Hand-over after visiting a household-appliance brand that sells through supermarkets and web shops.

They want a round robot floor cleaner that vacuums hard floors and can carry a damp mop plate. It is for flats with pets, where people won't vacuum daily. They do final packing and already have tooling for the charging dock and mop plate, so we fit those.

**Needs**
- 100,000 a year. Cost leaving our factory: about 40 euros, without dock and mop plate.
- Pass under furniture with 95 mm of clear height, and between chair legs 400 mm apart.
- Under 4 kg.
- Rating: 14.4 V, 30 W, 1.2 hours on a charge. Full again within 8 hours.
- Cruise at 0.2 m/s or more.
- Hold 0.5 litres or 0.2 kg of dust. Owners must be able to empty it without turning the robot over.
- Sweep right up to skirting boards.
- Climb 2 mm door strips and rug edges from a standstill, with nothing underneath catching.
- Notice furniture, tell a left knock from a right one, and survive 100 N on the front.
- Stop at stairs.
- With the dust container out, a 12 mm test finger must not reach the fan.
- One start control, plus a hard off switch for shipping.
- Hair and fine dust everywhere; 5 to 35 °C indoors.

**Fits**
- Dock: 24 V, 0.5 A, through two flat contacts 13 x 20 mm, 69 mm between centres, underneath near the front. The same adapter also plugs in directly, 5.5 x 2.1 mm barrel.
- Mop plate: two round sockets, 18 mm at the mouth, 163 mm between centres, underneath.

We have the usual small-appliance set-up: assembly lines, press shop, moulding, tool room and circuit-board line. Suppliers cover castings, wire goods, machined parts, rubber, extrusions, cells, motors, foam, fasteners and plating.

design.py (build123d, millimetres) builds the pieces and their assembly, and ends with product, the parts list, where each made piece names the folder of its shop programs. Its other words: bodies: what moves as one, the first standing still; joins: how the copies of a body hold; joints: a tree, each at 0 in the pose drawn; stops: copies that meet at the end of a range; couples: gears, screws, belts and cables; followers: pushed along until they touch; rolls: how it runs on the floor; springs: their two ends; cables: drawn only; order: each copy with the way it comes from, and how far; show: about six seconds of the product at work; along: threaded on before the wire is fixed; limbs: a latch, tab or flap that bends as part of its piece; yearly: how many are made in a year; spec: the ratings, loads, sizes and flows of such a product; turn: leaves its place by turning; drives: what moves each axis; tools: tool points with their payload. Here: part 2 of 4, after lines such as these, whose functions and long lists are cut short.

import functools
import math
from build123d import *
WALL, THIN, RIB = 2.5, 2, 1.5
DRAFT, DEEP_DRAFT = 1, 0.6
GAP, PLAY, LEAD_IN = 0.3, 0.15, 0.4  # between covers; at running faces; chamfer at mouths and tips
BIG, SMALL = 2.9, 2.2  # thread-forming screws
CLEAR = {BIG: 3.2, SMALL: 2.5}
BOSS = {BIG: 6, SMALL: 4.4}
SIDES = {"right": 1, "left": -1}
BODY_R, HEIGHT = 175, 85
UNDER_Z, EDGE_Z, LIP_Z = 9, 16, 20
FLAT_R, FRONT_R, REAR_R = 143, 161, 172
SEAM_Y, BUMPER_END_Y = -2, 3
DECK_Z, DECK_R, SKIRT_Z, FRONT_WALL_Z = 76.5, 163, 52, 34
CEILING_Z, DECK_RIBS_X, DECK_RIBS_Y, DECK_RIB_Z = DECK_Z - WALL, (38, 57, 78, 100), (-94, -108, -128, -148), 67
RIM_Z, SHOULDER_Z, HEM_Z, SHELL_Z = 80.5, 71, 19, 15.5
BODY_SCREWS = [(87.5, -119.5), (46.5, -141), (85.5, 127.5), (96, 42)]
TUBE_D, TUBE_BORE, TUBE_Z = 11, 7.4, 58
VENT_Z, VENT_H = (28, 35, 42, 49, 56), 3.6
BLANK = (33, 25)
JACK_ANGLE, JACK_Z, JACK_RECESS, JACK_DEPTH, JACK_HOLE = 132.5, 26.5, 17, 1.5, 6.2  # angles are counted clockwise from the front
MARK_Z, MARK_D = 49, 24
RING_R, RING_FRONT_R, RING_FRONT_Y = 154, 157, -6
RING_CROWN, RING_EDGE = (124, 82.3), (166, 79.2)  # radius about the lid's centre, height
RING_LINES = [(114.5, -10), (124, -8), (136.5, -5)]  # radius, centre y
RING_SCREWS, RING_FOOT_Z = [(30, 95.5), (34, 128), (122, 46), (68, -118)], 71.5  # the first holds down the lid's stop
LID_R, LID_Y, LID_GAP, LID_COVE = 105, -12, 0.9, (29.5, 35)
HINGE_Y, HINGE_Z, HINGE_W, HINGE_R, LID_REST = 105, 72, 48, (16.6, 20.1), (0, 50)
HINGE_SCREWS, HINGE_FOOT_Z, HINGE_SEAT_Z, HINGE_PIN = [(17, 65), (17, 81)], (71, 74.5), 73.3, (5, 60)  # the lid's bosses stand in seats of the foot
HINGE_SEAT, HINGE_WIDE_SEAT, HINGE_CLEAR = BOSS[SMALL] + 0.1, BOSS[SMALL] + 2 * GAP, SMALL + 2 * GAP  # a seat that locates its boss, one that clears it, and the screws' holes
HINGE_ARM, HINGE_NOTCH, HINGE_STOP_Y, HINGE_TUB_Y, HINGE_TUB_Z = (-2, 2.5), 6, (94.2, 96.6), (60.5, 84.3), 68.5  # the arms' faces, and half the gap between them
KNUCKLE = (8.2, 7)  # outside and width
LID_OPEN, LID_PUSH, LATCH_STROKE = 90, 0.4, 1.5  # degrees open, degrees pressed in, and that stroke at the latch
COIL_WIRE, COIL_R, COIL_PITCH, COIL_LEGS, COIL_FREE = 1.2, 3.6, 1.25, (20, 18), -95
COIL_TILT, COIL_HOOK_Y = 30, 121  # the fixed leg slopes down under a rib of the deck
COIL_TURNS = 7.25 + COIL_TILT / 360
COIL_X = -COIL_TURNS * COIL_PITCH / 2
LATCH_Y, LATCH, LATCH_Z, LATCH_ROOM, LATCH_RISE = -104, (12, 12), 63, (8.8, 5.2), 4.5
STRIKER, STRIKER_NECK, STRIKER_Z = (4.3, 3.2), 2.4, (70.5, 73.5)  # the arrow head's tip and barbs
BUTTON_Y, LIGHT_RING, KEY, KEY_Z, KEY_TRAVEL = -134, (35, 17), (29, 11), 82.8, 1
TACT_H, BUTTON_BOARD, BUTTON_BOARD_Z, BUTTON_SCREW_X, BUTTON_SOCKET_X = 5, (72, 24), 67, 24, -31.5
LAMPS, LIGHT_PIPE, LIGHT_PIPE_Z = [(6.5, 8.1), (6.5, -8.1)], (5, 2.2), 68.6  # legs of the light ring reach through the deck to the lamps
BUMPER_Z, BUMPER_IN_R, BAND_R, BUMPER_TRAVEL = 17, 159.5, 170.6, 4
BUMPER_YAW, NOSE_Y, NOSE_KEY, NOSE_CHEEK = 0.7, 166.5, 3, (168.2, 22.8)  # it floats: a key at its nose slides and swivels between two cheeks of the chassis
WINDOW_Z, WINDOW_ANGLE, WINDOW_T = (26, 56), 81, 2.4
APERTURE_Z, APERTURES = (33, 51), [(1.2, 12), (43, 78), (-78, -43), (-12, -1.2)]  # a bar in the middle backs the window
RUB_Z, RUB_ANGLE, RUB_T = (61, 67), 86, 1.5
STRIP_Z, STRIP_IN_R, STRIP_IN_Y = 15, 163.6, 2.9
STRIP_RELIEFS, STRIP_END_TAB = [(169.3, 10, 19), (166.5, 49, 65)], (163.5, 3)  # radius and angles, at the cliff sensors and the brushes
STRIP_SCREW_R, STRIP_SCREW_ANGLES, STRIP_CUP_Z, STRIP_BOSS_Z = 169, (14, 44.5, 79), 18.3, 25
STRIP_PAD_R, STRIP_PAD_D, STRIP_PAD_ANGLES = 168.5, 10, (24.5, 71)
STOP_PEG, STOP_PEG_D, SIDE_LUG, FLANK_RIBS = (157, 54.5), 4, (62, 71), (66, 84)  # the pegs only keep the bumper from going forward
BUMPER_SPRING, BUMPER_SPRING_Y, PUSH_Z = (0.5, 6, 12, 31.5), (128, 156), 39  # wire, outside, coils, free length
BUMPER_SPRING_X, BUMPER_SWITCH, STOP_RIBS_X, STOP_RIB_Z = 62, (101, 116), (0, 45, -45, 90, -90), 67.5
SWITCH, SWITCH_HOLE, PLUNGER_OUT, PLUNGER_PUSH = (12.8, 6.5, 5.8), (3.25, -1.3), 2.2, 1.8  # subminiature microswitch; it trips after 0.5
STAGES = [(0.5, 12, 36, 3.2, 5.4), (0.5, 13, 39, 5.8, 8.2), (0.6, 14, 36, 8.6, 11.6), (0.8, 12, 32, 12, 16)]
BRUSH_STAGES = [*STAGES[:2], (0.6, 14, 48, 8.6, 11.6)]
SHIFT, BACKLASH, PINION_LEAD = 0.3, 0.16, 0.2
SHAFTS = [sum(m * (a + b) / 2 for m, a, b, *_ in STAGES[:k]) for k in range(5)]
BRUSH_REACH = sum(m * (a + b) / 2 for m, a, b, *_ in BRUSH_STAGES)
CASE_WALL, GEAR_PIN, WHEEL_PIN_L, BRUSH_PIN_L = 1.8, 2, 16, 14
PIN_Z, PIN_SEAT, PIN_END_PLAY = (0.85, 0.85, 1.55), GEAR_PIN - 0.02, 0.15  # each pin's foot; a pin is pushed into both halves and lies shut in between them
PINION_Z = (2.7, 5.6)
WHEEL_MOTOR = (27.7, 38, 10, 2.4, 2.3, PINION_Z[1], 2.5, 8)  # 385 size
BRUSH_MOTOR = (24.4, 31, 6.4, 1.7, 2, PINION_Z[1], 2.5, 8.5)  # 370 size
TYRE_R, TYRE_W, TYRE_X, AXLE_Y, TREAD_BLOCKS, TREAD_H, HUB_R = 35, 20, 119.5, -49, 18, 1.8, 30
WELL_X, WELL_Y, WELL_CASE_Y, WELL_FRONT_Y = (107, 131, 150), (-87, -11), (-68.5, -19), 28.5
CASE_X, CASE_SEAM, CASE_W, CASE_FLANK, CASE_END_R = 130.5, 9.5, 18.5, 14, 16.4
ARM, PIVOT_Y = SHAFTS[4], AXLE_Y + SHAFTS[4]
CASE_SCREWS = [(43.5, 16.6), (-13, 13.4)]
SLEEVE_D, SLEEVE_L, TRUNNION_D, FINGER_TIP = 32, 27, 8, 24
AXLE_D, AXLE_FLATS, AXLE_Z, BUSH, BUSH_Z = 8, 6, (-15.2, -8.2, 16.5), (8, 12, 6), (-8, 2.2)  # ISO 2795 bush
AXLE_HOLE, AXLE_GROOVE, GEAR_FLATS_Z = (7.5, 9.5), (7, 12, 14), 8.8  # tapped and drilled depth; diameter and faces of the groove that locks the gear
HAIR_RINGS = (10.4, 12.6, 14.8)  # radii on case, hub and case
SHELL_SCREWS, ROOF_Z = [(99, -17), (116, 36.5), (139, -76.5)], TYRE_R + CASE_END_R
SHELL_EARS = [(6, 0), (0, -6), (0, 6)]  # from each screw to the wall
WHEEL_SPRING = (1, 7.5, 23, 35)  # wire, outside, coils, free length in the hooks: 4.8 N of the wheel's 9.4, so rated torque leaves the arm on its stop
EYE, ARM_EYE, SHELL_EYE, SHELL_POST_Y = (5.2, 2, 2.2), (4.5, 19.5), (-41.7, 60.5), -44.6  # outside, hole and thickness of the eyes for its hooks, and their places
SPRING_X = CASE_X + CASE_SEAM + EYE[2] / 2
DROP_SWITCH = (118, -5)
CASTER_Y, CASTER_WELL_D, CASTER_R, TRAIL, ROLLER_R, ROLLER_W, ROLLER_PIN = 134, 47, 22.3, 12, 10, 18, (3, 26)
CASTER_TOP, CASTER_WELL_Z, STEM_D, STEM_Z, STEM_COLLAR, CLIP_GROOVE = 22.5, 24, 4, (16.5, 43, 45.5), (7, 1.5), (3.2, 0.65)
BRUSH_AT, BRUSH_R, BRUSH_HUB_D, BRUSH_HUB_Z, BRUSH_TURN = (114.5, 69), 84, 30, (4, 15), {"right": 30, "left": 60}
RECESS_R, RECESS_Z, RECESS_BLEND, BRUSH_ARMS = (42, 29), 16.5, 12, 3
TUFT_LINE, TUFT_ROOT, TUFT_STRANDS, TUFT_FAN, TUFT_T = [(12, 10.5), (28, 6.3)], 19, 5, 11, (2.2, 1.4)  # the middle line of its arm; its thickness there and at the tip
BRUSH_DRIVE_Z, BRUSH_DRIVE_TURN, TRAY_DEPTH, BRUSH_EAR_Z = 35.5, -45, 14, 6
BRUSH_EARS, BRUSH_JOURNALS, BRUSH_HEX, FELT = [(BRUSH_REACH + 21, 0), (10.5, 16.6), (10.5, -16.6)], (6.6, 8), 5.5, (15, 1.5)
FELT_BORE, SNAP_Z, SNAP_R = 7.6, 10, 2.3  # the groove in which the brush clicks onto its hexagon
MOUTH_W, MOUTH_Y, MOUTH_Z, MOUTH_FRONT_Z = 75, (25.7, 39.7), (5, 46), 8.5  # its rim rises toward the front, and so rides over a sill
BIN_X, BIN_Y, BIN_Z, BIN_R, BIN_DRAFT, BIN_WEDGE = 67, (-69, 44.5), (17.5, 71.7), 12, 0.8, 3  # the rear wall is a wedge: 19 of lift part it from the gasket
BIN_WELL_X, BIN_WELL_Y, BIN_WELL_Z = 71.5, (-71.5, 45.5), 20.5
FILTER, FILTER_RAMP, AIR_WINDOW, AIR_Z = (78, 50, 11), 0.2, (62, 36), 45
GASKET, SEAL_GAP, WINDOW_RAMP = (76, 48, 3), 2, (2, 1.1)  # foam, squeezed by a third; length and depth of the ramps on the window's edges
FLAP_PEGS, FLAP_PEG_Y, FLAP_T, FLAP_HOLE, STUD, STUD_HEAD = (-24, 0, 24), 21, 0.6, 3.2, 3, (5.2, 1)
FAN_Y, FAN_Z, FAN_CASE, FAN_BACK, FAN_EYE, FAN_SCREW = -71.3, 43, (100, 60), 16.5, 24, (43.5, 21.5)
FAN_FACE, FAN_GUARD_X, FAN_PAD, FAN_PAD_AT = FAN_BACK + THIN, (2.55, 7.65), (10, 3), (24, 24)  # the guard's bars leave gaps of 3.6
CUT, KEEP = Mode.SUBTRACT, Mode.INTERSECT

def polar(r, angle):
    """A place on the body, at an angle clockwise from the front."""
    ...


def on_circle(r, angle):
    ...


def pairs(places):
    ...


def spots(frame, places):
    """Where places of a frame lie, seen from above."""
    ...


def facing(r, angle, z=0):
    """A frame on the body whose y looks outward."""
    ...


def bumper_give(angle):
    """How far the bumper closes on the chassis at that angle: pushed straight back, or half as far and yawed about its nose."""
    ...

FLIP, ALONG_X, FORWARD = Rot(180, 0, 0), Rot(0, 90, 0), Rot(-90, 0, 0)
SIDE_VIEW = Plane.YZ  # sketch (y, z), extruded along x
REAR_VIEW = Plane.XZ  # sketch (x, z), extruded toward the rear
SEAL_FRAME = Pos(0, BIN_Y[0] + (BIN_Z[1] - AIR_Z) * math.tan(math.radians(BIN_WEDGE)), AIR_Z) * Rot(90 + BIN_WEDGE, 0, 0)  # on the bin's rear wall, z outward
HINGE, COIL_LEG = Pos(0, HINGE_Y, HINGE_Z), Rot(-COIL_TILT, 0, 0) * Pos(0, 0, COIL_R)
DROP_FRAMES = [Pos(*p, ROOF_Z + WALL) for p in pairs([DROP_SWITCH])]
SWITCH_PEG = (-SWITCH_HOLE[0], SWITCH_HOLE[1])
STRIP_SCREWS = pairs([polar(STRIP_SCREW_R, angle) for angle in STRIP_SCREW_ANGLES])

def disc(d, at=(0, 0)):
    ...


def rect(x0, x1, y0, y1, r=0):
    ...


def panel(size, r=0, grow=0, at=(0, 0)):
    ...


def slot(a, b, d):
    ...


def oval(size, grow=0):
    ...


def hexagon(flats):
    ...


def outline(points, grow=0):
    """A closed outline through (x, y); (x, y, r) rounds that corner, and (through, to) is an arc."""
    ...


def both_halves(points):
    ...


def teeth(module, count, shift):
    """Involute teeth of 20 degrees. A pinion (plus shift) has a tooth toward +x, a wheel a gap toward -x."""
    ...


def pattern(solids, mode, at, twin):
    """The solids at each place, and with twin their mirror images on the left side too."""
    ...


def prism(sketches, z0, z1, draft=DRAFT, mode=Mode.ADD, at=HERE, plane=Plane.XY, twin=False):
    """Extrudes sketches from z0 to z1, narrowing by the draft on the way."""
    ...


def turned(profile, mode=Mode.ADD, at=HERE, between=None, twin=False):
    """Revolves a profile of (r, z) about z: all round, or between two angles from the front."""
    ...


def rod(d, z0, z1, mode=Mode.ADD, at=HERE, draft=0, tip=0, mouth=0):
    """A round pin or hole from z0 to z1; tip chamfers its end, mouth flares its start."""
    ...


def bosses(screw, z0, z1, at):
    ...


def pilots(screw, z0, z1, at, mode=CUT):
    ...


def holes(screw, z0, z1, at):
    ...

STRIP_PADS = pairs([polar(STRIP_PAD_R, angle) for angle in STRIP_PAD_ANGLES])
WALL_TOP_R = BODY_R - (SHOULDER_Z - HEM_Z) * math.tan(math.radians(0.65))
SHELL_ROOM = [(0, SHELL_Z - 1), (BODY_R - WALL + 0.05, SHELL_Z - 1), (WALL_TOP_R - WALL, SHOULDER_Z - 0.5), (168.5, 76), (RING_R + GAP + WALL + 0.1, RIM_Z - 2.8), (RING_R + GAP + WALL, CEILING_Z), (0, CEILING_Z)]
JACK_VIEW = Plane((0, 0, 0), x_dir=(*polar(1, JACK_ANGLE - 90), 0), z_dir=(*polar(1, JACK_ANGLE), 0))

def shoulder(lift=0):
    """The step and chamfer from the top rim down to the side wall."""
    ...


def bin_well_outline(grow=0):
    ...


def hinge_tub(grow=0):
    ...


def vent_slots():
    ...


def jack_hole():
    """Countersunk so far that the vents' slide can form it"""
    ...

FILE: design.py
def make_top_shell():
    ahead = functools.partial(rect, -2 * BODY_R, 2 * BODY_R, y1=2 * BODY_R)
    with BuildPart() as room:
        turned(SHELL_ROOM)
        prism(ahead(SEAM_Y - WALL - 0.5), SKIRT_Z, HEIGHT, -DEEP_DRAFT, CUT)
        prism(disc(2 * (DECK_R - WALL + 0.2)), SKIRT_Z - 1, CEILING_Z)
    with BuildPart() as wall:
        turned([(0, SHELL_Z), (BODY_R - 1.3, SHELL_Z), (BODY_R, HEM_Z), *shoulder()[::-1], (RING_R + GAP + 0.1, RIM_Z), (RING_R + GAP, DECK_Z), (0, DECK_Z)])
    with BuildPart() as blank:  # the groove round the blank plate between the vents
        prism(panel(BLANK, 3.5, at=(0, VENT_Z[2])), BODY_R + 1, BODY_R - 5, 0, plane=REAR_VIEW)
        prism(panel(BLANK, 2.5, -1, (0, VENT_Z[2])), BODY_R + 1, BODY_R - 5, 0, CUT, plane=REAR_VIEW)
        prism(disc(2 * BODY_R - 1.2), HEM_Z, SHOULDER_Z, 0.65, CUT)
    with BuildPart() as recesses:  # round the charging jack, and for its label
        prism(disc(MARK_D, (0, MARK_Z)), BODY_R + 1, BODY_R - 5, 3, plane=JACK_VIEW)
        prism(disc(2 * BODY_R - 0.4), HEM_Z, SHOULDER_Z, 0.65, CUT)
        half = JACK_RECESS / 2
        for r, flare, ramp in ((BODY_R - JACK_DEPTH, 0, 0), (BODY_R + 0.5, 0.2, 2.4)):
            with BuildSketch(JACK_VIEW.offset(r)):
                add(rect(-half - ramp, half + flare, JACK_Z - half - flare, JACK_Z + half + flare, 1))
        loft(ruled=True)
    with BuildPart() as grid:
        prism([rect(x - RIB / 2, x + RIB / 2, -BODY_R, DECK_RIBS_Y[0]) for x in DECK_RIBS_X], CEILING_Z + 0.5, DECK_RIB_Z, twin=True)
        prism([rect(DECK_RIBS_X[0], BODY_R, y - RIB / 2, y + RIB / 2) for y in DECK_RIBS_Y], CEILING_Z + 0.5, DECK_RIB_Z, twin=True)
        prism([rect(-DECK_RIBS_X[0], DECK_RIBS_X[0], y - RIB / 2, y + RIB / 2) for y in DECK_RIBS_Y[::3]], CEILING_Z + 0.5, DECK_RIB_Z)
        prism(disc(2 * (RING_R + WALL)), DECK_Z, DECK_RIB_Z - 1, DRAFT, KEEP)
    with BuildPart() as stops:  # they bear the gasket's push on the fan, through its two rubber pads
        x, y, z = FAN_PAD_AT[0], FAN_Y - FAN_FACE - FAN_PAD[1] + 0.3, FAN_Z + FAN_PAD_AT[1] - FAN_PAD[0] / 2
        prism([rect(x - 5.5, x + 5.5, y - WALL, y), rect(x - 1, x + 1, DECK_RIBS_Y[1], y - 1)], CEILING_Z + 0.5, z - 1.5, DEEP_DRAFT, twin=True)
        prism(outline([(y + 0.2, z + 1), (y + 0.2, z - 2), (y - 1.6, z - 2)]), -x - 6, x + 6, 0, CUT, plane=SIDE_VIEW)
    with BuildPart() as hook:  # the rib under which the lid spring's leg winds up as the lid is first shut
        prism(rect(COIL_X - 4, COIL_X + 4, COIL_HOOK_Y, COIL_HOOK_Y + THIN), CEILING_Z + 0.5, HINGE_Z - 7)
        prism(rect(-6, 6, 0, 2 * COIL_LEGS[0]), COIL_WIRE / 2, -6, 0, CUT, [HINGE * Pos(COIL_X, 0) * COIL_LEG])
    with BuildPart() as shell:
        add(wall.part)
        prism(ahead(SEAM_Y), SHELL_Z - 1, HEIGHT, -DEEP_DRAFT, CUT)
        prism(disc(2 * DECK_R), DECK_Z, SKIRT_Z, -DRAFT)
        add(room.part, mode=CUT)

        # Rear wall
        add([vent_slots(), jack_hole(), blank.part, recesses.part], mode=CUT)

        # Under the deck: bin well, ribs, screw bosses, the troughs of the hinge pin and a tub for the hinge's foot
        add([grid.part, stops.part, hook.part])
        prism(bin_well_outline(WALL), CEILING_Z + 0.5, BIN_WELL_Z, DEEP_DRAFT)
        prism(bin_well_outline(), DECK_Z, BIN_WELL_Z, DEEP_DRAFT, CUT)
        prism(panel((FAN_CASE[0] + 4, 12), at=(0, BIN_WELL_Y[0])), BIN_WELL_Z - 1, CEILING_Z, DEEP_DRAFT, CUT)
        bosses(BIG, CEILING_Z + 0.5, TUBE_Z, pairs(BODY_SCREWS))
        pilots(BIG, TUBE_Z, CEILING_Z + 0.5, pairs(BODY_SCREWS))
        prism(disc(10.4), CEILING_Z + 0.5, RING_FOOT_Z - THIN, at=pairs(RING_SCREWS))
        rod(BOSS[BIG] + 0.7, DECK_Z, RING_FOOT_Z, CUT, pairs(RING_SCREWS), DRAFT, mouth=LEAD_IN)
        holes(BIG, RING_FOOT_Z - THIN, RING_FOOT_Z, pairs(RING_SCREWS))
        d, length = HINGE_PIN
        prism(panel((length + 4.5, d + 4), 1, at=(0, HINGE_Y)), CEILING_Z + 0.5, HINGE_Z - d / 2 - THIN)
        prism(panel((length + 0.4, d + 0.05), at=(0, HINGE_Y)), HINGE_Z - d / 2, DECK_Z, -DRAFT, CUT)
        prism(hinge_tub(THIN), CEILING_Z + 0.5, HINGE_TUB_Z - THIN)
        prism(rect(-HINGE_W / 2 - PLAY, HINGE_W / 2 + PLAY, HINGE_TUB_Y[0], HINGE_Y + d + 0.5, 1), HINGE_TUB_Z, DECK_Z, -DRAFT, CUT)
        prism(rect(-HINGE_W / 2 - PLAY, HINGE_W / 2 + PLAY, HINGE_TUB_Y[1], HINGE_Y + d), HINGE_TUB_Z - THIN, HINGE_TUB_Z, 0, CUT)
        prism(rect(COIL_X - 2, COIL_X + 2, HINGE_Y, COIL_HOOK_Y), CEILING_Z, DECK_Z, 0, CUT)
        prism(panel(LATCH, grow=0.1, at=(0, LATCH_Y)), CEILING_Z, DECK_Z, 0, CUT)
        prism(panel(LATCH, grow=1.3, at=(0, LATCH_Y)), DECK_Z - 1, DECK_Z, 0, CUT)
        prism(oval(KEY, -1.5), CEILING_Z, DECK_Z, 0, CUT, [(0, BUTTON_Y)])
        prism([panel(LIGHT_PIPE, 0, GAP, p) for p in pairs(LAMPS)], CEILING_Z, DECK_Z, 0, CUT, [(0, BUTTON_Y)])
        rod(4.2, DECK_Z, RIM_Z, at=[LID_REST], draft=DRAFT)  # backs the lid near its hinge when a hand leans on it
    return shell.part


def ring_outline(inset=0):
    with BuildSketch() as sketch:
        add(disc(2 * (RING_FRONT_R - inset), (0, RING_FRONT_Y)))
        add(rect(-BODY_R, BODY_R, -BODY_R, SEAM_Y + inset), mode=CUT)
        with BuildSketch(mode=Mode.PRIVATE) as rear:
            Circle(RING_R - inset)
            add(rect(-BODY_R, BODY_R, SEAM_Y + inset, BODY_R), mode=CUT)
        add(rear.sketch)
    return sketch.sketch


def ring_section(drop, inset, bottom):
    """The ring's crown, that far lower, about the lid's centre."""
    r0, (r1, z1), (r2, z2) = LID_R + LID_GAP, RING_CROWN, RING_EDGE
    crown = [((r0 + r1) / 2, z1 - (z1 - RIM_Z) / 4 - drop), (r1, z1 - drop)], [((r1 + r2) / 2, z1 - (z1 - z2) / 4 - drop), (r2, z2 - drop)]
    return [(r0 + inset - 0.1, bottom), (r0 + inset, RIM_Z - drop + inset / 6), *(tuple(arc) for arc in crown), (r2, bottom)]


def make_ring():
    middle = [(0, LID_Y)]
    with BuildPart() as lines:
        for r, y in RING_LINES:
            turned([(r - 0.1, DECK_Z), (r + 0.1, DECK_Z), (r + 0.6, HEIGHT), (r - 0.6, HEIGHT)], at=[(0, y)])
        turned(ring_section(0.25, 0, DECK_Z - 1), CUT, middle)
    with BuildPart() as room:
        turned(ring_section(WALL, 1.8, DECK_Z - 1), at=middle)
        prism(ring_outline(1.8), DECK_Z - 1, HEIGHT, DRAFT, KEEP)
        prism(oval(LIGHT_RING, 1.7), DECK_Z + 1.9, HEIGHT, 0, CUT, [(0, BUTTON_Y)])
    with BuildPart() as ring:
        turned(ring_section(0, 0, DECK_Z), at=middle)
        prism(ring_outline(), DECK_Z, HEIGHT, DRAFT, KEEP)
        add([room.part, lines.part], mode=CUT)
        r = LID_R + LID_GAP  # the chamfer lets the lid's edge swing past
        turned([(r - 0.5, RIM_Z - 0.9), (r + 1, RIM_Z + 0.6), (r - 0.5, RIM_Z + 0.6)], CUT, middle)
        prism(oval(LIGHT_RING, 0.2), DECK_Z + 1, HEIGHT, DRAFT, CUT, [(0, BUTTON_Y)])
        bosses(BIG, RIM_Z, RING_FOOT_Z, pairs(RING_SCREWS))
        pilots(BIG, RING_FOOT_Z, RIM_Z - 0.8, pairs(RING_SCREWS))
        # Ribs that keep the hinge pin down, and a beam from screw to screw that stops both arms of the open lid
        prism(panel((5, 2.4), at=((HINGE_W + HINGE_PIN[1]) / 4 + 0.3, HINGE_Y)), RIM_Z, HINGE_Z + HINGE_PIN[0] / 2 + 0.05, twin=True)
        prism(rect(-RING_SCREWS[0][0] + 2, RING_SCREWS[0][0] - 2, *HINGE_STOP_Y), RIM_Z - 1, DECK_Z, 0)
        prism(rect(HINGE_NOTCH + 0.5, HINGE_W / 2 - 0.7, *HINGE_STOP_Y), DECK_Z, HINGE_Z - HINGE_ARM[0] - 0.05, 0, twin=True)
    return ring.part


def lid_z(r):
    return HEIGHT - (HEIGHT - RIM_Z) * (r / LID_R) ** 2

def make_lid():
    def dome(r0, r1, drop=0):
        return ((r0 + r1) / 2, lid_z((r0 + r1) / 2) - drop), (r1, lid_z(r1) - drop)

    (r0, r1), edge, flat = LID_COVE, LID_R - 1, 2
    (x, _), (_, y) = HINGE_SCREWS
    with BuildPart() as seats:  # bosses that locate the hinge, and ribs that spread its moment
        bosses(SMALL, HEIGHT, HINGE_SEAT_Z, pairs(HINGE_SCREWS))
        prism(slot(*HINGE_SCREWS, RIB), HEIGHT, HINGE_FOOT_Z[1] + GAP, DEEP_DRAFT, twin=True)
        prism(slot((x, y), (x, LID_Y + r1), RIB), HEIGHT, DECK_Z + 0.9, DEEP_DRAFT, twin=True)
        turned([(r0, HINGE_Z), (r0, lid_z(r0) - THIN), dome(r0, LID_R, THIN), (LID_R, HINGE_Z)], KEEP, [(0, LID_Y)])
    with BuildPart() as striker:  # an arrow head, which centres itself in the latch's jaws, and the pad that ends the push
        (tip, barb), half, pad_z = STRIKER_Z, STRIKER[0] / 2, DECK_Z + LATCH_STROKE
        prism(panel(STRIKER, at=(0, LATCH_Y)), pad_z, tip, DEEP_DRAFT)
        for corners in ([(STRIKER_NECK / 2, barb), (half + 1, barb), (half + 1, pad_z), (STRIKER_NECK / 2, pad_z)], [(0.6, tip), (half + 0.3, tip), (half + 0.3, barb)]):
            prism(outline(corners), -LATCH_Y - 3, -LATCH_Y + 3, 0, CUT, plane=REAR_VIEW, twin=True)
        prism(rect(-3, 3, LATCH_Y - 9, LATCH_Y + STRIKER[1] / 2), RIM_Z - 0.5, pad_z, 0)
    with BuildPart() as lid:
        turned([(0, lid_z(flat)), (flat, lid_z(flat)), dome(flat, r0), (((r0 + r1) / 2, lid_z(r1) - 0.8), (r1, lid_z(r1))), dome(r1, edge), ((LID_R - 0.3, RIM_Z - 0.25), (LID_R, RIM_Z - 0.9)),
                (LID_R, RIM_Z - 1.4), (edge - 1, lid_z(edge - 1) - WALL), dome(edge - 1, flat, WALL), (0, lid_z(flat) - WALL)], at=[(0, LID_Y)])
        add([seats.part, striker.part])
        pilots(SMALL, HINGE_SEAT_Z, RIM_Z - 1.5, pairs(HINGE_SCREWS))
    return lid.part


HINGE_HOLES = pairs([(x, y - HINGE_Y) for x, y in HINGE_SCREWS])


def hinge_notch():
    """The spring's room between the arms, where its leg bears on the rear face, and the room between the two knuckles, which stand far apart to guide the lid."""
    with BuildPart() as notch:
        prism(rect(-HINGE_NOTCH, HINGE_NOTCH, 0.03 - COIL_R - COIL_WIRE / 2, 6), -HINGE_R[1] - 0.5, 8, -DEEP_DRAFT)
        prism(rect(KNUCKLE[1] - HINGE_W / 2, HINGE_W / 2 - KNUCKLE[1], -6, 6), -KNUCKLE[0] / 2 - 0.2, 8, -DEEP_DRAFT)
    return notch.part


def make_lid_hinge():  # about its pin; sketched in (y, z)
    (r0, r1), (under, top), (rear, front) = HINGE_R, (z - HINGE_Z for z in HINGE_FOOT_Z), HINGE_ARM

    def arc(r, y):
        return y, -math.sqrt(r * r - y * y)

    right_rear, right_front, left_rear, left_front = HINGE_HOLES
    foot, slotted = right_rear[1] - 3.5, (HINGE_SEAT + 2 * GAP, HINGE_SEAT)
    gooseneck = outline([(foot, top), (foot, under), (*arc(r1, under)[::-1], 2), (arc(r1, -r1 * 0.7), arc(r1, front)), (front, 0), (rear, 0), (*arc(r0, rear), 2),
                         (arc(r0, -r0 * 0.7), arc(r0, top)[::-1])])
    with BuildPart() as hinge:
        prism([gooseneck, disc(KNUCKLE[0])], 0, HINGE_W / 2, DEEP_DRAFT, plane=SIDE_VIEW, twin=True)
        add(hinge_notch(), mode=CUT)
        rod(HINGE_PIN[0] + PLAY, -HINGE_W / 2, HINGE_W / 2, CUT, [ALONG_X], mouth=0.3)
        # A round seat locates the lid, a slot that points at it clocks the lid, and the front seats only bear on their bosses' ends
        rod(HINGE_SEAT, top, HINGE_SEAT_Z - HINGE_Z, CUT, [right_rear], mouth=LEAD_IN)
        prism(oval(slotted), top, HINGE_SEAT_Z - HINGE_Z, 0, CUT, [left_rear])
        prism(oval(slotted, LEAD_IN), top, top - LEAD_IN, 45, CUT, [left_rear])
        rod(HINGE_WIDE_SEAT, top, HINGE_SEAT_Z - HINGE_Z, CUT, [right_front, left_front], mouth=LEAD_IN)
        rod(HINGE_CLEAR, under, top, CUT, HINGE_HOLES)
    return hinge.part


def make_lid_spring():
    length, r = COIL_TURNS * COIL_PITCH, COIL_WIRE / 2
    with BuildPart() as spring:
        prism(disc(2 * (COIL_R + r)), -r, length + r, 0, plane=SIDE_VIEW)
        prism(disc(2 * (COIL_R - r)), -r, length + r, 0, CUT, plane=SIDE_VIEW)
        rod(COIL_WIRE - 0.02, 0, COIL_LEGS[0], at=[COIL_LEG * FORWARD])
        rod(COIL_WIRE - 0.02, 0, -COIL_LEGS[1], at=[(length, -COIL_R)])
    return spring.part


def make_light_ring():
    with BuildPart() as light:
        prism(oval(LIGHT_RING, 1.5), DECK_Z, DECK_Z + 1.9, 0)
        prism(oval(LIGHT_RING), DECK_Z + 1.9, KEY_Z - 0.3)
        chamfer(light.edges().group_by(Axis.Z)[-1], LEAD_IN)
        prism(oval(KEY, 0.35), DECK_Z, KEY_Z, DRAFT, CUT)
        prism(oval(KEY, 1.5), DECK_Z, DECK_Z + KEY_TRAVEL + 1.1, 0, CUT)
        prism(panel(LIGHT_PIPE), DECK_Z, LIGHT_PIPE_Z, at=pairs(LAMPS))
    return light.part


def make_start_button():
    z = DECK_Z + KEY_TRAVEL
    with BuildPart() as key:
        prism(oval(KEY, 1.2), z, z + 1.1, 0)
        prism(oval(KEY), z + 1.1, KEY_Z)
        fillet(key.edges().group_by(Axis.Z)[-1], 0.8)
        prism(oval(KEY, -RIB), z, KEY_Z - RIB, DRAFT, CUT)
        rod(4, KEY_Z - RIB, BUTTON_BOARD_Z + TACT_H, draft=DEEP_DRAFT, tip=0.3)
    return key.part


# Bumper

def wall_r(z):
    return BODY_R - (z - HEM_Z) * math.tan(math.radians(0.65))


def make_bumper():
    (w0, w1), (a0, a1), inner = WINDOW_Z, APERTURE_Z, BODY_R - WALL
    with BuildPart() as bumper:
        turned([(inner, BUMPER_Z), (wall_r(BUMPER_Z), BUMPER_Z), *shoulder(0.6)[::-1], (BUMPER_IN_R + 0.5, RIM_Z + 0.5), (BUMPER_IN_R, RIM_Z), (BUMPER_IN_R, RIM_Z - THIN),
                (168.3, 76.9), (WALL_TOP_R - WALL, SHOULDER_Z - 0.5)], between=(-90, 90))
        turned([(inner + 0.5, w1 + 3.5), (BAND_R, w1 + 1), (BAND_R, STRIP_BOSS_Z + 0.5), (inner + 0.5, STRIP_BOSS_Z - 2)], between=(-WINDOW_ANGLE - 0.6, WINDOW_ANGLE + 0.6))
        prism(rect(-2 * BODY_R, 2 * BODY_R, -BODY_R, BUMPER_END_Y), 0, HEIGHT, 0, CUT)
        for angles in APERTURES:
            turned([(BAND_R - 1, a0 - 0.4), (BAND_R + 1, a0), (BAND_R + 3, a0 - 0.4), (BAND_R + 3, a1 + 0.4), (BAND_R + 1, a1), (BAND_R - 1, a1 + 0.4)], CUT, between=angles)

        # Bosses for the strip, spring pegs, switch strikers, and ribs that ride on the chassis lugs
        # At the end of the travel, back or sideways, the low ribs meet the chassis, and five high ones the top shell; the middle one is the key
        bosses(SMALL, STRIP_BOSS_Z, STRIP_CUP_Z, STRIP_SCREWS)
        prism(rect(-1.2, 1.2, 0, inner - STRIP_SCREW_R + 0.5), STRIP_BOSS_Z, STRIP_CUP_Z, at=[facing(STRIP_SCREW_R, a) for a in STRIP_SCREW_ANGLES], twin=True)
        pilots(SMALL, STRIP_CUP_Z, STRIP_BOSS_Z - 0.9, STRIP_SCREWS)
        for angle in (0, STRIP_PAD_ANGLES[0], *FLANK_RIBS):
            half, tip = (NOSE_KEY if angle == 0 else 2.2) / 2, FRONT_R - PLAY + bumper_give(angle)
            prism(rect(-half, half, tip - inner, 0.5), STRIP_BOSS_Z, LIP_Z + 0.1, at=[facing(inner, angle)], twin=angle > 0)
        skirt = DECK_R + (DECK_Z - STOP_RIB_Z + 2.5) * math.tan(math.radians(DRAFT))
        for x in STOP_RIBS_X:
            root, tip = math.sqrt((wall_r(STOP_RIB_Z) - 1.2) ** 2 - x * x), math.sqrt(skirt ** 2 - max(abs(x) - RIB / 2, 0) ** 2) + BUMPER_TRAVEL
            prism(panel((RIB, 5), at=(x, STOP_RIB_Z)), -root, -tip, plane=REAR_VIEW)
        x, root = BUMPER_SPRING_X, math.sqrt((BAND_R + 1.2) ** 2 - (BUMPER_SPRING_X + 1) ** 2)
        prism([panel((6.6, RIB), at=(x, PUSH_Z)), panel((RIB, 6.6), at=(x, PUSH_Z))], -root, -BUMPER_SPRING_Y[1], plane=REAR_VIEW, twin=True)
        prism(disc(4.2, (x, PUSH_Z)), -root, -BUMPER_SPRING_Y[0] - 9, plane=REAR_VIEW, twin=True)
        x, y = BUMPER_SWITCH
        root, tip = math.sqrt((BAND_R + 1) ** 2 - x * x), y + SWITCH[1] / 2 + PLUNGER_OUT + BUMPER_TRAVEL - PLUNGER_PUSH
        prism(panel((3, 6), 0.5, at=(x, PUSH_Z)), -root, -tip, plane=REAR_VIEW, twin=True)

        # The window's recess
        deep = WINDOW_T + 0.05
        turned([(BODY_R + 1, w0 - 0.6), (BODY_R + 1, w1 + 0.6), (wall_r(w1) - deep, w1), (wall_r(w0) - deep, w0)], CUT, between=(-WINDOW_ANGLE, WINDOW_ANGLE))
    return bumper.part


def make_bumper_strip():
    with BuildPart() as strip:
        turned([(STRIP_IN_R - 6, STRIP_Z), (BODY_R - 1.3, STRIP_Z), (BODY_R, BUMPER_Z - 0.6), (BODY_R, BUMPER_Z), (STRIP_IN_R - 6, BUMPER_Z)], between=(-90, 90))
        prism(disc(2 * STRIP_IN_R, (0, STRIP_IN_Y)), STRIP_Z, BUMPER_Z, 0, CUT)
        for r, first, last in STRIP_RELIEFS:
            relief = [polar(FRONT_R, first - 4), polar(r, first), (polar(r, (first + last) / 2), polar(r, last)), polar(FRONT_R, last + 4)]
            prism(outline(relief), STRIP_Z, BUMPER_Z, 0, CUT, twin=True)
        prism(outline(both_halves([(2 * BODY_R, -BODY_R), (2 * BODY_R, BUMPER_END_Y), (BODY_R - WALL, BUMPER_END_Y), (FRONT_R, BUMPER_END_Y + 8)])), STRIP_Z, BUMPER_Z, 0, CUT)
        prism(disc(STRIP_PAD_D), BUMPER_Z, STRIP_Z - 0.5, 0, at=STRIP_PADS)
        prism(disc(6.7), STRIP_Z, STRIP_CUP_Z, 0, at=STRIP_SCREWS)
        rod(4.7, STRIP_Z, BUMPER_Z, CUT, STRIP_SCREWS)
        prism(rect(-2.2, 2.2, 0, 7), STRIP_Z, STRIP_Z + 0.7, 0, CUT, [facing(STRIP_SCREW_R, a) for a in STRIP_SCREW_ANGLES], twin=True)
        holes(SMALL, BUMPER_Z, STRIP_CUP_Z, STRIP_SCREWS)
        rod(STOP_PEG_D, BUMPER_Z, LIP_Z, at=pairs([STOP_PEG]), tip=LEAD_IN)
    return strip.part


def make_bumper_window():
    z0, z1 = WINDOW_Z[0] + 0.1, WINDOW_Z[1] - 0.1
    with BuildPart() as window:
        turned([(wall_r(z0), z0 - 0.15), (wall_r(z1), z1 + 0.15), (wall_r(z1) - WINDOW_T, z1), (wall_r(z0) - WINDOW_T, z0)], between=(0.1 - WINDOW_ANGLE, WINDOW_ANGLE - 0.1))
    return window.part


def make_rub_strip():
    z0, z1 = RUB_Z
    with BuildPart() as rub:
        turned([(wall_r(z0) + 0.02, z0), (wall_r(z0) + RUB_T, z0), (wall_r(z1) + RUB_T, z1, 1), (wall_r(z1) + 0.02, z1)], between=(-RUB_ANGLE, RUB_ANGLE))
    return rub.part


def coil(spring, length):
    wire, outside = spring[:2]
    with BuildPart() as tube:
        rod(outside, 0, length)
        rod(outside - 2 * wire, 0, length, CUT)
    return tube.part


def make_bumper_spring():
    return coil(BUMPER_SPRING, BUMPER_SPRING_Y[1] - BUMPER_SPRING_Y[0])


# Gears

def pinion(motor):
    module, count = STAGES[0][:2]
    with BuildPart() as gear:
        prism(teeth(module, count, SHIFT), *PINION_Z, 0)
        rod(motor[4] - 0.04, *PINION_Z, CUT, mouth=0.2)
    return gear.part


def make_wheel_pinion():
    return pinion(WHEEL_MOTOR)


def make_brush_pinion():
    return pinion(BRUSH_MOTOR)


def gear_ends(k):
    return STAGES[k][3], STAGES[k + 1][4] + PINION_LEAD


def compound_gear(k):
    """The wheel of stage k with the pinion of the next."""
    (module, _, count, z0, z1), (next_module, next_count, *_) = STAGES[k], STAGES[k + 1]
    with BuildPart() as gear:
        prism(teeth(module, count, -SHIFT), z0, z1, 0)
        prism(teeth(next_module, next_count, SHIFT), z1, gear_ends(k)[1], 0)
        rod(GEAR_PIN + PLAY, *gear_ends(k), CUT, mouth=0.3)
    return gear.part


def make_first_gear():
    return compound_gear(0)


def make_second_gear():
    return compound_gear(1)


def make_third_gear():
    return compound_gear(2)


def axle_flats(grow=0):
    with BuildSketch() as sketch:
        Circle(AXLE_D / 2 + grow)
        Rectangle(AXLE_FLATS + 2 * grow, 2 * AXLE_D, mode=KEEP)
    return sketch.sketch


def make_output_gear():
    """Moulded over the shaft's flats and groove."""
    module, _, count, z0, z1 = STAGES[3]
    hub_z = BUSH_Z[1] + BUSH[2] + PLAY
    with BuildPart() as gear:
        prism(teeth(module, count, -SHIFT), z0, z1, 0)
        turned([(6.05, z0), (6.25, z0 + 1.6), (9, z0 + 1.6), (9.2, z0)], CUT)
        rod(AXLE_D + 4, z0 + 1, hub_z, draft=DRAFT)
        add(make_wheel_shaft(), mode=CUT)
    return gear.part


def make_wheel_shaft():
    with BuildPart() as shaft:
        turned([(0, AXLE_Z[0]), (AXLE_D / 2 - LEAD_IN, AXLE_Z[0]), (AXLE_D / 2, AXLE_Z[0] + LEAD_IN), (AXLE_D / 2, AXLE_Z[2] - LEAD_IN), (AXLE_D / 2 - LEAD_IN, AXLE_Z[2]), (0, AXLE_Z[2])])
        for z0, z1 in (AXLE_Z[:2], (GEAR_FLATS_Z, AXLE_Z[2])):
            prism(rect(AXLE_FLATS / 2, AXLE_D, -AXLE_D, AXLE_D), z0, z1, 0, CUT, twin=True)
        d, z0, z1 = AXLE_GROOVE
        turned([(d / 2, z0), (AXLE_D, z0), (AXLE_D, z1), (d / 2, z1)], CUT)
        tapped, drilled = AXLE_Z[0] + AXLE_HOLE[0], AXLE_Z[0] + AXLE_HOLE[1]
        turned([(0, AXLE_Z[0]), (1.5, AXLE_Z[0]), (1.5, tapped), (1.25, tapped), (1.25, drilled), (0, drilled + 0.75)], CUT)  # M3
    return shaft.part


# Wheel modules; one serves both sides

def case_outline(inset=0):
    with BuildSketch() as sketch:
        add([disc(SLEEVE_D - 2 * inset), disc(2 * (CASE_END_R - inset), (ARM, 0)), rect(0, ARM, inset - CASE_FLANK, CASE_FLANK - inset)])
    return sketch.sketch


def motor_seat(motor, z0, z1, plane=Plane.XY):
    """The pilot hole and the two screw holes of a motor's face."""
    prism([disc(motor[2] + 0.1), *(disc(motor[6] + 0.3, (0, way * motor[7])) for way in (1, -1))], z0, z1, 0, CUT, plane=plane)


def pin_posts(gears, wall, face, length=0):
    """Posts that reach from a wall to the gears' first (0) or last (1) face, with seats for pins of that length."""
    for k in range(gears):
        top = gear_ends(k)[face] + (PLAY if face else -PLAY)
        rod(4.4, top, wall + (0.3 if face else -0.3), at=[(SHAFTS[k + 1], 0)], draft=-DRAFT)
        rod(PIN_SEAT, top, PIN_Z[k] + face * (length + PIN_END_PLAY), CUT, [(SHAFTS[k + 1], 0)], mouth=0.2)


CASE_EARS = [(x, way * y) for x, y in CASE_SCREWS for way in (1, -1)]
AT_AXLE = [(ARM, 0)]


def make_gear_case():
    with BuildPart() as case:
        prism([case_outline(), *(disc(6.6, p) for p in CASE_EARS)], CASE_SEAM, 0)
        prism(case_outline(CASE_WALL), CASE_SEAM, CASE_WALL, DRAFT, CUT)
        # The motor's sleeve is the inner pivot; its fins locate the arm and work the drop switch
        rod(SLEEVE_D - 0.35, 0, -SLEEVE_L, draft=DEEP_DRAFT, tip=0.3)
        prism([rect(-0.2, 2.6, CASE_FLANK + 1, FINGER_TIP), rect(-0.2, 2.6, -FINGER_TIP, -CASE_FLANK - 1)], 1.5, WELL_X[0] + 0.45 - CASE_X, DEEP_DRAFT)
        rod(WHEEL_MOTOR[0] + 0.15, 0, -SLEEVE_L, CUT, draft=-DEEP_DRAFT)
        motor_seat(WHEEL_MOTOR, 0, CASE_WALL)
        # The snout for the bushes, and the rings that keep hair out
        rod(BUSH[1] + 4, 1, BUSH_Z[1] + BUSH[2], at=AT_AXLE, draft=DRAFT)
        rod(BUSH[1] + 4, 1, BUSH_Z[0], at=AT_AXLE, draft=DRAFT)
        for r in HAIR_RINGS[::2]:
            turned([(r - 0.7, 0.5), (r + 0.7, 0.5), (r + 0.55, -6), (r - 0.55, -6)], at=AT_AXLE)
        rod(BUSH[1] - 0.04, BUSH_Z[0], BUSH_Z[0] + BUSH[2], CUT, AT_AXLE, mouth=0.3)
        rod(BUSH[1] - 0.04, BUSH_Z[1] + BUSH[2], BUSH_Z[1], CUT, AT_AXLE, mouth=0.3)
        rod(AXLE_D + 2, BUSH_Z[1], BUSH_Z[0] + BUSH[2], CUT, AT_AXLE, DEEP_DRAFT)
        pin_posts(3, CASE_WALL, 0)
        pilots(SMALL, CASE_SEAM, 1.2, CASE_EARS)
    return case.part


def make_gear_cover():
    inner = CASE_W - CASE_WALL
    with BuildPart() as cover:
        prism([case_outline(), *(disc(6.6, p) for p in CASE_EARS)], CASE_SEAM, CASE_W)
        eyes = [(ARM_EYE[0], way * ARM_EYE[1]) for way in (1, -1)]  # for the spring's hook
        prism([slot((-4, y * 0.75), (x, y), EYE[0]) for x, y in eyes], CASE_SEAM, CASE_SEAM + EYE[2], 0)
        prism(case_outline(CASE_WALL), CASE_SEAM, inner, DRAFT, CUT)
        rod(EYE[1], CASE_SEAM, CASE_SEAM + EYE[2], CUT, eyes)
        rod(12, CASE_W, WELL_X[2] - CASE_X - PLAY)  # outer pivot
        rod(TRUNNION_D, CASE_W, CASE_W + 4.5, draft=DEEP_DRAFT, tip=LEAD_IN)
        rod(TRUNNION_D - 3.4, inner, CASE_W + 3, CUT, draft=DRAFT)
        pin_posts(3, inner, 1, WHEEL_PIN_L)
        holes(SMALL, CASE_SEAM, CASE_W, CASE_EARS)
        rod(4.7, CASE_W, CASE_SEAM + 2.5, CUT, CASE_EARS, DRAFT)
    return cover.part


TYRE_Z = (TYRE_X - CASE_X - TYRE_W / 2, TYRE_X - CASE_X + TYRE_W / 2)
RIM_KEYS = [Rot(0, 0, 45 * k) for k in range(8)]


def make_wheel_hub():
    (z0, z1), web = TYRE_Z, TYRE_Z[0] + WALL
    with BuildPart() as hub:
        turned([(0, z0), (HUB_R + 1, z0), (HUB_R + 1, z0 + 1), (HUB_R, z0 + 1), (HUB_R - 0.2, z1 - 0.6), (HUB_R - 0.7, z1), (HUB_R - WALL, z1), (HUB_R - WALL - 0.3, web), (0, web)])
        # Keys for the tyre, spokes, the hair ring and the sleeve on the shaft's flats
        prism(rect(HUB_R - 1, HUB_R + 0.9, -1, 1), z0 + 1, z1 - 1, DEEP_DRAFT, at=RIM_KEYS)
        prism(rect(6, HUB_R - 2, -0.8, 0.8), web - 0.5, -9.5, at=RIM_KEYS)
        r = HAIR_RINGS[1]
        turned([(r - 0.9, web), (r + 0.9, web), (r + 0.55, -2), (r - 0.55, -2)])
        rod(AXLE_D + 5.5, web, AXLE_Z[1], draft=DRAFT)
        prism(axle_flats(-0.02), AXLE_Z[1], AXLE_Z[0], 0, CUT)  # tight, so that it can't rock as the torque reverses
        turned([(0, z0), (3.5, z0), (3.4, AXLE_Z[0] - THIN), (1.7, AXLE_Z[0] - THIN), (1.7, AXLE_Z[0]), (0, AXLE_Z[0])], CUT)
    return hub.part


def make_tyre():
    (z0, z1), middle, root, pitch = TYRE_Z, sum(TYRE_Z) / 2, TYRE_R - TREAD_H, 360 / TREAD_BLOCKS
    half = math.radians(pitch * 0.28)
    block = outline([on_circle(root - 1, -half * 1.1), on_circle(TYRE_R, -half), ((TYRE_R, 0), on_circle(TYRE_R, half)), on_circle(root - 1, half * 1.1)])
    with BuildPart() as tyre:
        turned([(HUB_R + 1, z0), (root - 0.1, z0), (root, middle), (root - 0.1, z1), (HUB_R - 0.7, z1), (HUB_R - 0.2, z1 - 0.6), (HUB_R, z0 + 1), (HUB_R + 1, z0 + 1)])
        for row, z in enumerate(TYRE_Z):
            prism(block, middle, z, DEEP_DRAFT, at=[Rot(0, 0, pitch * (k + row / 2)) for k in range(TREAD_BLOCKS)])
        prism(rect(HUB_R - 1, HUB_R + 0.9, -1, 1), z0 + 1, z1 - 1, DEEP_DRAFT, CUT, RIM_KEYS)
    return tyre.part


def wheel_arch(grow=0):
    with BuildPart() as arch:
        prism(disc(2 * (TYRE_R + 3.3 + grow), (AXLE_Y, TYRE_R - 2.2)), WELL_X[0] - 5, WELL_X[2], 0, plane=SIDE_VIEW)
        prism(rect(WELL_X[0] - grow, WELL_X[1] + grow, WELL_Y[0] - grow, 0), TYRE_R, DECK_Z, DEEP_DRAFT, KEEP)
    return arch.part


def wheel_shell(s):
    (x0, x1, x2), roof = WELL_X, ROOF_Z + WALL
    with BuildPart() as body:
        prism(outline([(x0, WELL_CASE_Y[0]), (x2, WELL_CASE_Y[0]), (x2, WELL_FRONT_Y), (x0, WELL_FRONT_Y)], WALL), TYRE_R, roof, DEEP_DRAFT)
        add(wheel_arch(WALL))
        for (x, y), (dx, dy) in zip(SHELL_SCREWS, SHELL_EARS):
            prism(slot((x, y), (x + dx, y + dy), 7.4), TYRE_R, TYRE_R + WALL, 0)
        frame = DROP_FRAMES[s < 0]
        (hole,), (peg,) = ([(s * x, y) for x, y in spots(frame, [p])] for p in (SWITCH_HOLE, SWITCH_PEG))
        prism(outline([(x0, WELL_CASE_Y[0]), (x2, WELL_CASE_Y[0]), (x2, WELL_FRONT_Y), (x0, WELL_FRONT_Y)]), TYRE_R, ROOF_Z, DEEP_DRAFT, CUT)
        add(wheel_arch(), mode=CUT)
        near, far = DROP_SWITCH[1] + SWITCH[1] / 2 + 0.2, PIVOT_Y + 1.5
        prism(outline([(x0 + 0.2, near), (x1 + 2.7, near), (x1 + 2.7, SHELL_POST_Y), (x2 - 0.2, SHELL_POST_Y), (x2 - 0.2, WELL_FRONT_Y - 0.3), (x1 - 1, WELL_FRONT_Y - 0.3), (x1 - 1, far), (x0 + 0.2, far)]),
              ROOF_Z - 1, roof, 0, CUT)
        (y, z), half = SHELL_EYE, EYE[0] / 2  # a post, with the eye for the spring's hook
        prism([rect(-half - 0.4, half + 0.4, -2.2, 0), rect(-0.9, 0.9, -8, -1)], roof - 0.5, z + EYE[2] / 2, at=[(SPRING_X, SHELL_POST_Y)])
        prism([disc(EYE[0], (0, y)), rect(-half, half, SHELL_POST_Y - 1, y)], z - EYE[2] / 2, z + EYE[2] / 2, 0, at=[(SPRING_X, 0)])
        rod(EYE[1], z - EYE[2], z + EYE[2], CUT, [(SPRING_X, y)])
        along, across = CASE_SCREWS[0]
        prism(panel((8, 9), at=(x1 + 1, PIVOT_Y - along)), ROOF_Z - 1, TYRE_R + across + 4, DRAFT, CUT)
        for d, x in ((SLEEVE_D, x0), (TRUNNION_D + 0.3, x2)):
            prism(disc(d, (PIVOT_Y, TYRE_R)), x - 4, x + 4, 0, CUT, plane=SIDE_VIEW)
        bosses(SMALL, ROOF_Z + 0.5, ROOF_Z - 6.4, [hole])
        pilots(SMALL, roof, ROOF_Z - 5.4, [hole])
        rod(2, roof, roof + 4, at=[peg], draft=DEEP_DRAFT, tip=LEAD_IN)
        holes(BIG, TYRE_R, TYRE_R + WALL, SHELL_SCREWS)
        if s < 0:
            mirror(about=Plane.YZ, mode=Mode.REPLACE)
    return body.part


def make_right_wheel_shell():
    return wheel_shell(1)


def make_left_wheel_shell():
    return wheel_shell(-1)


SPRING_ENDS = [((s * SPRING_X, PIVOT_Y - ARM_EYE[0] - EYE[1] / 2, TYRE_R + ARM_EYE[1]), (s * SPRING_X, SHELL_EYE[0] + EYE[1] / 2, SHELL_EYE[1])) for s in SIDES.values()]
WHEEL_SPRING_L = round(math.dist(*SPRING_ENDS[0]), 1)  # from hook to hook, where they bear in the eyes


def make_wheel_spring():
    return coil(WHEEL_SPRING, WHEEL_SPRING_L)


# Caster, about its swivel

def make_caster_housing():
    r, cheek, axle, front = CASTER_R, ROLLER_W / 2 + 0.3, (-TRAIL, ROLLER_R), ROLLER_R - TRAIL + 1
    with BuildPart() as skid:
        prism(outline([(r, CASTER_TOP), (r, 15), ((12, 6.6), (0, 4.5)), (-TRAIL - 3, 6), (-r, 14), (-r, CASTER_TOP)]), -cheek - 3, cheek + 3, 0, plane=SIDE_VIEW)
        prism(panel((2 * cheek + 5.2, 3 * r)), CASTER_TOP, 0, DRAFT, KEEP)
        rod(2 * r - 0.1, CASTER_TOP, 0, KEEP, draft=DRAFT)
    with BuildPart() as room:
        turned([(0, 8.4), ((12, 10.5), (r - THIN - 0.15, 16.5)), (r - THIN, CASTER_TOP), (0, CASTER_TOP)])
        prism(rect(-cheek - WALL, cheek + WALL, -r, front + WALL), 0, CASTER_TOP, DEEP_DRAFT, CUT)
        prism([rect(-0.8, 0.8, 0, r), disc(STEM_D + 4.4)], 0, CASTER_TOP, DEEP_DRAFT, CUT)
    with BuildPart() as housing:
        turned([(0, 6), ((13, 8.5), (r - 0.13, 15.5)), (r, CASTER_TOP), (0, CASTER_TOP)])
        add(skid.part)
        add(room.part, mode=CUT)
        with BuildPart(mode=CUT):
            arch = [(-r - 1, 0), (front, 0), (front - 0.2, ROLLER_R + 1), ((front - 1.2, ROLLER_R + 5), (front - 2.6, ROLLER_R + 7)), (front - 2.8, CASTER_TOP), (-r - 1, CASTER_TOP)]
            prism(outline(arch), -cheek - 1, cheek + 1, 0, plane=SIDE_VIEW)
            prism(panel((2 * cheek + 0.3, 3 * r)), 0, CASTER_TOP, DEEP_DRAFT, KEEP)
        prism(disc(ROLLER_PIN[0] - 0.04, axle), cheek - 1, cheek + WALL, 0, CUT, plane=SIDE_VIEW, twin=True)
        prism(disc(ROLLER_PIN[0] + 1.2, axle), cheek + WALL - 0.4, r, -2, CUT, plane=SIDE_VIEW, twin=True)
        rod(STEM_D - 0.04, CASTER_TOP, STEM_Z[0] - 0.2, CUT, mouth=0.3)
        rod(2, STEM_Z[0], 9.5, CUT, [(0, 0.8)], DRAFT)
    return housing.part


def make_caster_roller():
    half, bore = ROLLER_W / 2, ROLLER_PIN[0] / 2 + 0.1
    with BuildPart() as roller:
        turned([(bore + 0.3, -half), (ROLLER_R - 2.6, -half), ((ROLLER_R, 0), (ROLLER_R - 2.6, half)), (bore + 0.3, half), (bore, 0)])
        for way in (1, -1):
            turned([(3.5, way * half), (3.7, way), (6.4, way), (6.5, way * half)], CUT)
    return roller.part


def make_caster_stem():  # knurled below its collar
    r, (z0, groove, z1), (collar, thick) = STEM_D / 2, STEM_Z, STEM_COLLAR
    root, wide = CLIP_GROOVE[0] / 2, CLIP_GROOVE[1]
    with BuildPart() as stem:
        turned([(0, z0), (r - LEAD_IN, z0), (r, z0 + LEAD_IN), (r, CASTER_TOP), (collar / 2, CASTER_TOP), (collar / 2, CASTER_TOP + thick), (r, CASTER_TOP + thick),
                (r, groove), (root, groove), (root, groove + wide), (r, groove + wide), (r, z1 - LEAD_IN), (r - LEAD_IN, z1), (0, z1)])  # groove for a DIN 6799 clip
    return stem.part


# Side brushes; in their drive x runs from motor to brush, and z downward from the motor's face

AT_BRUSH = [(BRUSH_REACH, 0)]


def tray_outline(inset=0):
    with BuildSketch() as sketch:
        add([slot((0, 0), (BRUSH_REACH, 0), 26.4 - 2 * inset), disc(35 - 2 * inset, AT_BRUSH[0])])
    return sketch.sketch


def brush_ears():
    return [slot(p, (min(p[0], BRUSH_REACH + 16.5), p[1] * 0.75), 6.4) for p in BRUSH_EARS]


def make_brush_cover():
    with BuildPart() as cover:
        prism([tray_outline(), *brush_ears()], 0, CASE_WALL, 0)
        motor_seat(BRUSH_MOTOR, 0, CASE_WALL)
        pin_posts(2, CASE_WALL, 0)
        rod(BRUSH_JOURNALS[0] + 3.6, CASE_WALL, 6, at=AT_BRUSH, draft=DRAFT)
        rod(BRUSH_JOURNALS[0] + 0.25, 6, CASE_WALL, CUT, AT_BRUSH, DEEP_DRAFT, mouth=0.3)
        holes(BIG, 0, CASE_WALL, BRUSH_EARS)
    return cover.part


def make_brush_tray():
    top = BRUSH_STAGES[2][4] + LEAD_IN + PLAY
    with BuildPart() as tray:
        prism(tray_outline(), CASE_WALL, TRAY_DEPTH + CASE_WALL)
        prism(brush_ears(), CASE_WALL, BRUSH_EAR_Z)
        prism(tray_outline(CASE_WALL), CASE_WALL, TRAY_DEPTH, DRAFT, CUT)
        pin_posts(2, TRAY_DEPTH, 1, BRUSH_PIN_L)
        rod(BRUSH_JOURNALS[1] + 4, TRAY_DEPTH, top, at=AT_BRUSH)
        rod(BRUSH_JOURNALS[1] + 0.25, top, TRAY_DEPTH + CASE_WALL, CUT, AT_BRUSH, DEEP_DRAFT, mouth=0.3)
        rod(CLEAR[BIG] + 0.1, CASE_WALL, BRUSH_EAR_Z, CUT, BRUSH_EARS, DEEP_DRAFT)
    return tray.part


HEX_Z = (BRUSH_HUB_Z[1], BRUSH_HUB_Z[0] + 3)


def snap_ring(z, inset=0):
    """The section of the groove and of its bead; both flanks are ramps of 45 degrees."""
    r, flat, rise = SNAP_R + inset, 0.3 - inset, 1.2
    return [(r, z - flat), (r + rise, z - flat - rise), (r + rise, z + flat + rise), (r, z + flat)]

def make_brush_gear():
    module, _, count, z0, z1 = BRUSH_STAGES[2]
    shoulder, end = (BRUSH_DRIVE_Z - z for z in HEX_Z)
    with BuildPart() as gear:
        prism(teeth(module, count, -SHIFT), z0, z1, 0)
        rod(9, z0, 6 + PLAY)
        rod(BRUSH_JOURNALS[0], z0, CASE_WALL + LEAD_IN, draft=DEEP_DRAFT, tip=0.3)
        rod(10.5, z1, z1 + LEAD_IN)
        rod(BRUSH_JOURNALS[1], z1, shoulder, draft=DEEP_DRAFT)
        prism(hexagon(BRUSH_HEX), shoulder, end, DEEP_DRAFT)
        chamfer(gear.edges().group_by(Axis.Z)[-1], LEAD_IN)
        turned(snap_ring(BRUSH_DRIVE_Z - SNAP_Z), CUT)
        turned([(0, CASE_WALL), (2, CASE_WALL), (1.8, shoulder - 2), (1.2, shoulder - 1), (1.1, end - 1.5), (0, end - 1.5)], CUT)
    return gear.part


def make_felt_washer():
    with BuildPart() as washer:
        rod(FELT[0], 0, FELT[1])
        rod(FELT_BORE, 0, FELT[1], CUT)
    return washer.part


TUFT_WAY = (TUFT_LINE[1][0] - TUFT_LINE[0][0], 0, TUFT_LINE[1][1] - TUFT_LINE[0][1])
ARM_TURNS = [Rot(0, 0, 360 / BRUSH_ARMS * k) for k in range(BRUSH_ARMS)]


def along_tuft(r, bent=False):
    """Height of a tuft's middle line. Free, it runs straight on to 8 below the floor; the floor bends it up as a load at its tip does."""
    (r0, z0), (r1, z1) = TUFT_LINE
    free, tip = (z0 + (z1 - z0) * (at - r0) / (r1 - r0) for at in (r, BRUSH_R))
    share = max(r - r1, 0) / (BRUSH_R - r1)
    return free + bent * (TUFT_T[1] / 2 - tip) * share ** 2 * (3 - share) / 2


@functools.cache
def make_tuft(bent=True):
    start, spans = TUFT_LINE[1][0], 4 if bent else 1
    stations = [(TUFT_ROOT, TUFT_T[0] / 2), *((start + (BRUSH_R - start) * k / spans, (TUFT_T[0] + (TUFT_T[1] - TUFT_T[0]) * k / spans) / 2) for k in range(spans + 1))]
    split, wide = TUFT_LINE[1][0] + 8, 4.6
    strand, fan = wide / TUFT_STRANDS, []
    for k in range(TUFT_STRANDS):
        tip = (k / (TUFT_STRANDS - 1) - 0.5) * (TUFT_FAN - 1.4)
        reach = math.sqrt(BRUSH_R ** 2 - (abs(tip) + 0.7) ** 2)
        fan += [(split, k * strand - wide / 2), (reach, tip - 0.7), (reach, tip + 0.7)]
    with BuildPart() as tuft:
        prism(outline([(TUFT_ROOT, -wide / 2), *fan, (split, wide / 2), (TUFT_ROOT, wide / 2)]), -BRUSH_HUB_Z[1], BRUSH_HUB_Z[1], 0)
        side = [*((r, along_tuft(r, bent) + t) for r, t in stations), *((r, along_tuft(r, bent) - t) for r, t in stations[::-1])]
        prism(outline(side), -TUFT_FAN, TUFT_FAN, 0, KEEP, plane=REAR_VIEW)
    return tuft.part


def make_brush_hub():
    (z0, z1), r, (root, end) = BRUSH_HUB_Z, BRUSH_HUB_D / 2, (TUFT_LINE[0][0], TUFT_LINE[1][0])
    with BuildPart() as hub:
        turned([(0, z0 + 0.4), (5.2, z0 + 0.4), (5.4, z0), (6.6, z0), ((11.8, z0 + 2.4), (r - 0.1, z1 - 4)), (r, z1), (0, z1)])
        arm = [(root - 2, along_tuft(root - 2) + 2.3), (end, along_tuft(end) + 2.2), (end, along_tuft(end) - 2.2), (root - 2, along_tuft(root - 2) - 2.3)]
        prism(outline(arm), -3.5, 3.5, 0, at=ARM_TURNS, plane=REAR_VIEW)
        turned([(5, z1), (5.1, z0 + 3), ((10.3, z0 + 4.8), (r - 2.4, z1 - 3)), (r - 2.3, z1)], CUT)
        prism(Rot(0, 0, BRUSH_DRIVE_TURN - BRUSH_TURN["right"]) * hexagon(BRUSH_HEX - 0.06), z1, HEX_Z[1] - 0.5, DEEP_DRAFT, CUT)
        turned(snap_ring(SNAP_Z, 0.03))
        pattern([make_tuft().solid()], CUT, ARM_TURNS, False)
    return hub.part


# Dust bin

BIN_FLOOR_Z, FLAP_Z = BIN_Z[0] + WALL, MOUTH_Z[1] + FLAP_T
FLAP_CORNERS = both_halves([(FLAP_PEGS[-1] + 6, FLAP_PEG_Y - 5, 1), (FLAP_PEGS[-1] + 6, MOUTH_Y[0] - 0.6), (MOUTH_W / 2 + 0.6, MOUTH_Y[0] - 0.6, 3), (MOUTH_W / 2 + 0.6, MOUTH_Y[1] + 0.6, 3)])


def bin_outline(inset=0):
    return rect(inset - BIN_X, BIN_X - inset, BIN_Y[0] + inset, BIN_Y[1] - inset, BIN_R - inset)


def bin_hull(inset=0, bottom=BIN_Z[0]):
    """All that the bin's walls enclose, or that far inside them."""
    with BuildPart() as hull:
        for z in (BIN_Z[1], bottom):
            side, rear = (inset + (BIN_Z[1] - z) * math.tan(math.radians(angle)) for angle in (BIN_DRAFT, BIN_WEDGE))
            with BuildSketch(Plane.XY.offset(z)):
                add(rect(side - BIN_X, BIN_X - side, BIN_Y[0] + rear, BIN_Y[1] - side, BIN_R - side))
        loft(ruled=True)
    return hull.part


def bin_window():
    """Its upper and lower edges are ramps, over which the fan's gasket rides."""
    (wide, high), (long, deep) = AIR_WINDOW, WINDOW_RAMP
    with BuildPart() as window:
        for z, grow in ((-deep - 0.1, -0.2), (deep, 2 * long)):
            with BuildSketch(Plane(SEAL_FRAME).offset(z)):
                add(panel((wide + grow / 4, high + 2 * grow), 4))
        loft(ruled=True)
        prism(panel(AIR_WINDOW, 4, at=(0, AIR_Z)), -BIN_Y[0], -BIN_Y[0] - 5.5, 2, plane=REAR_VIEW)
    return window.part
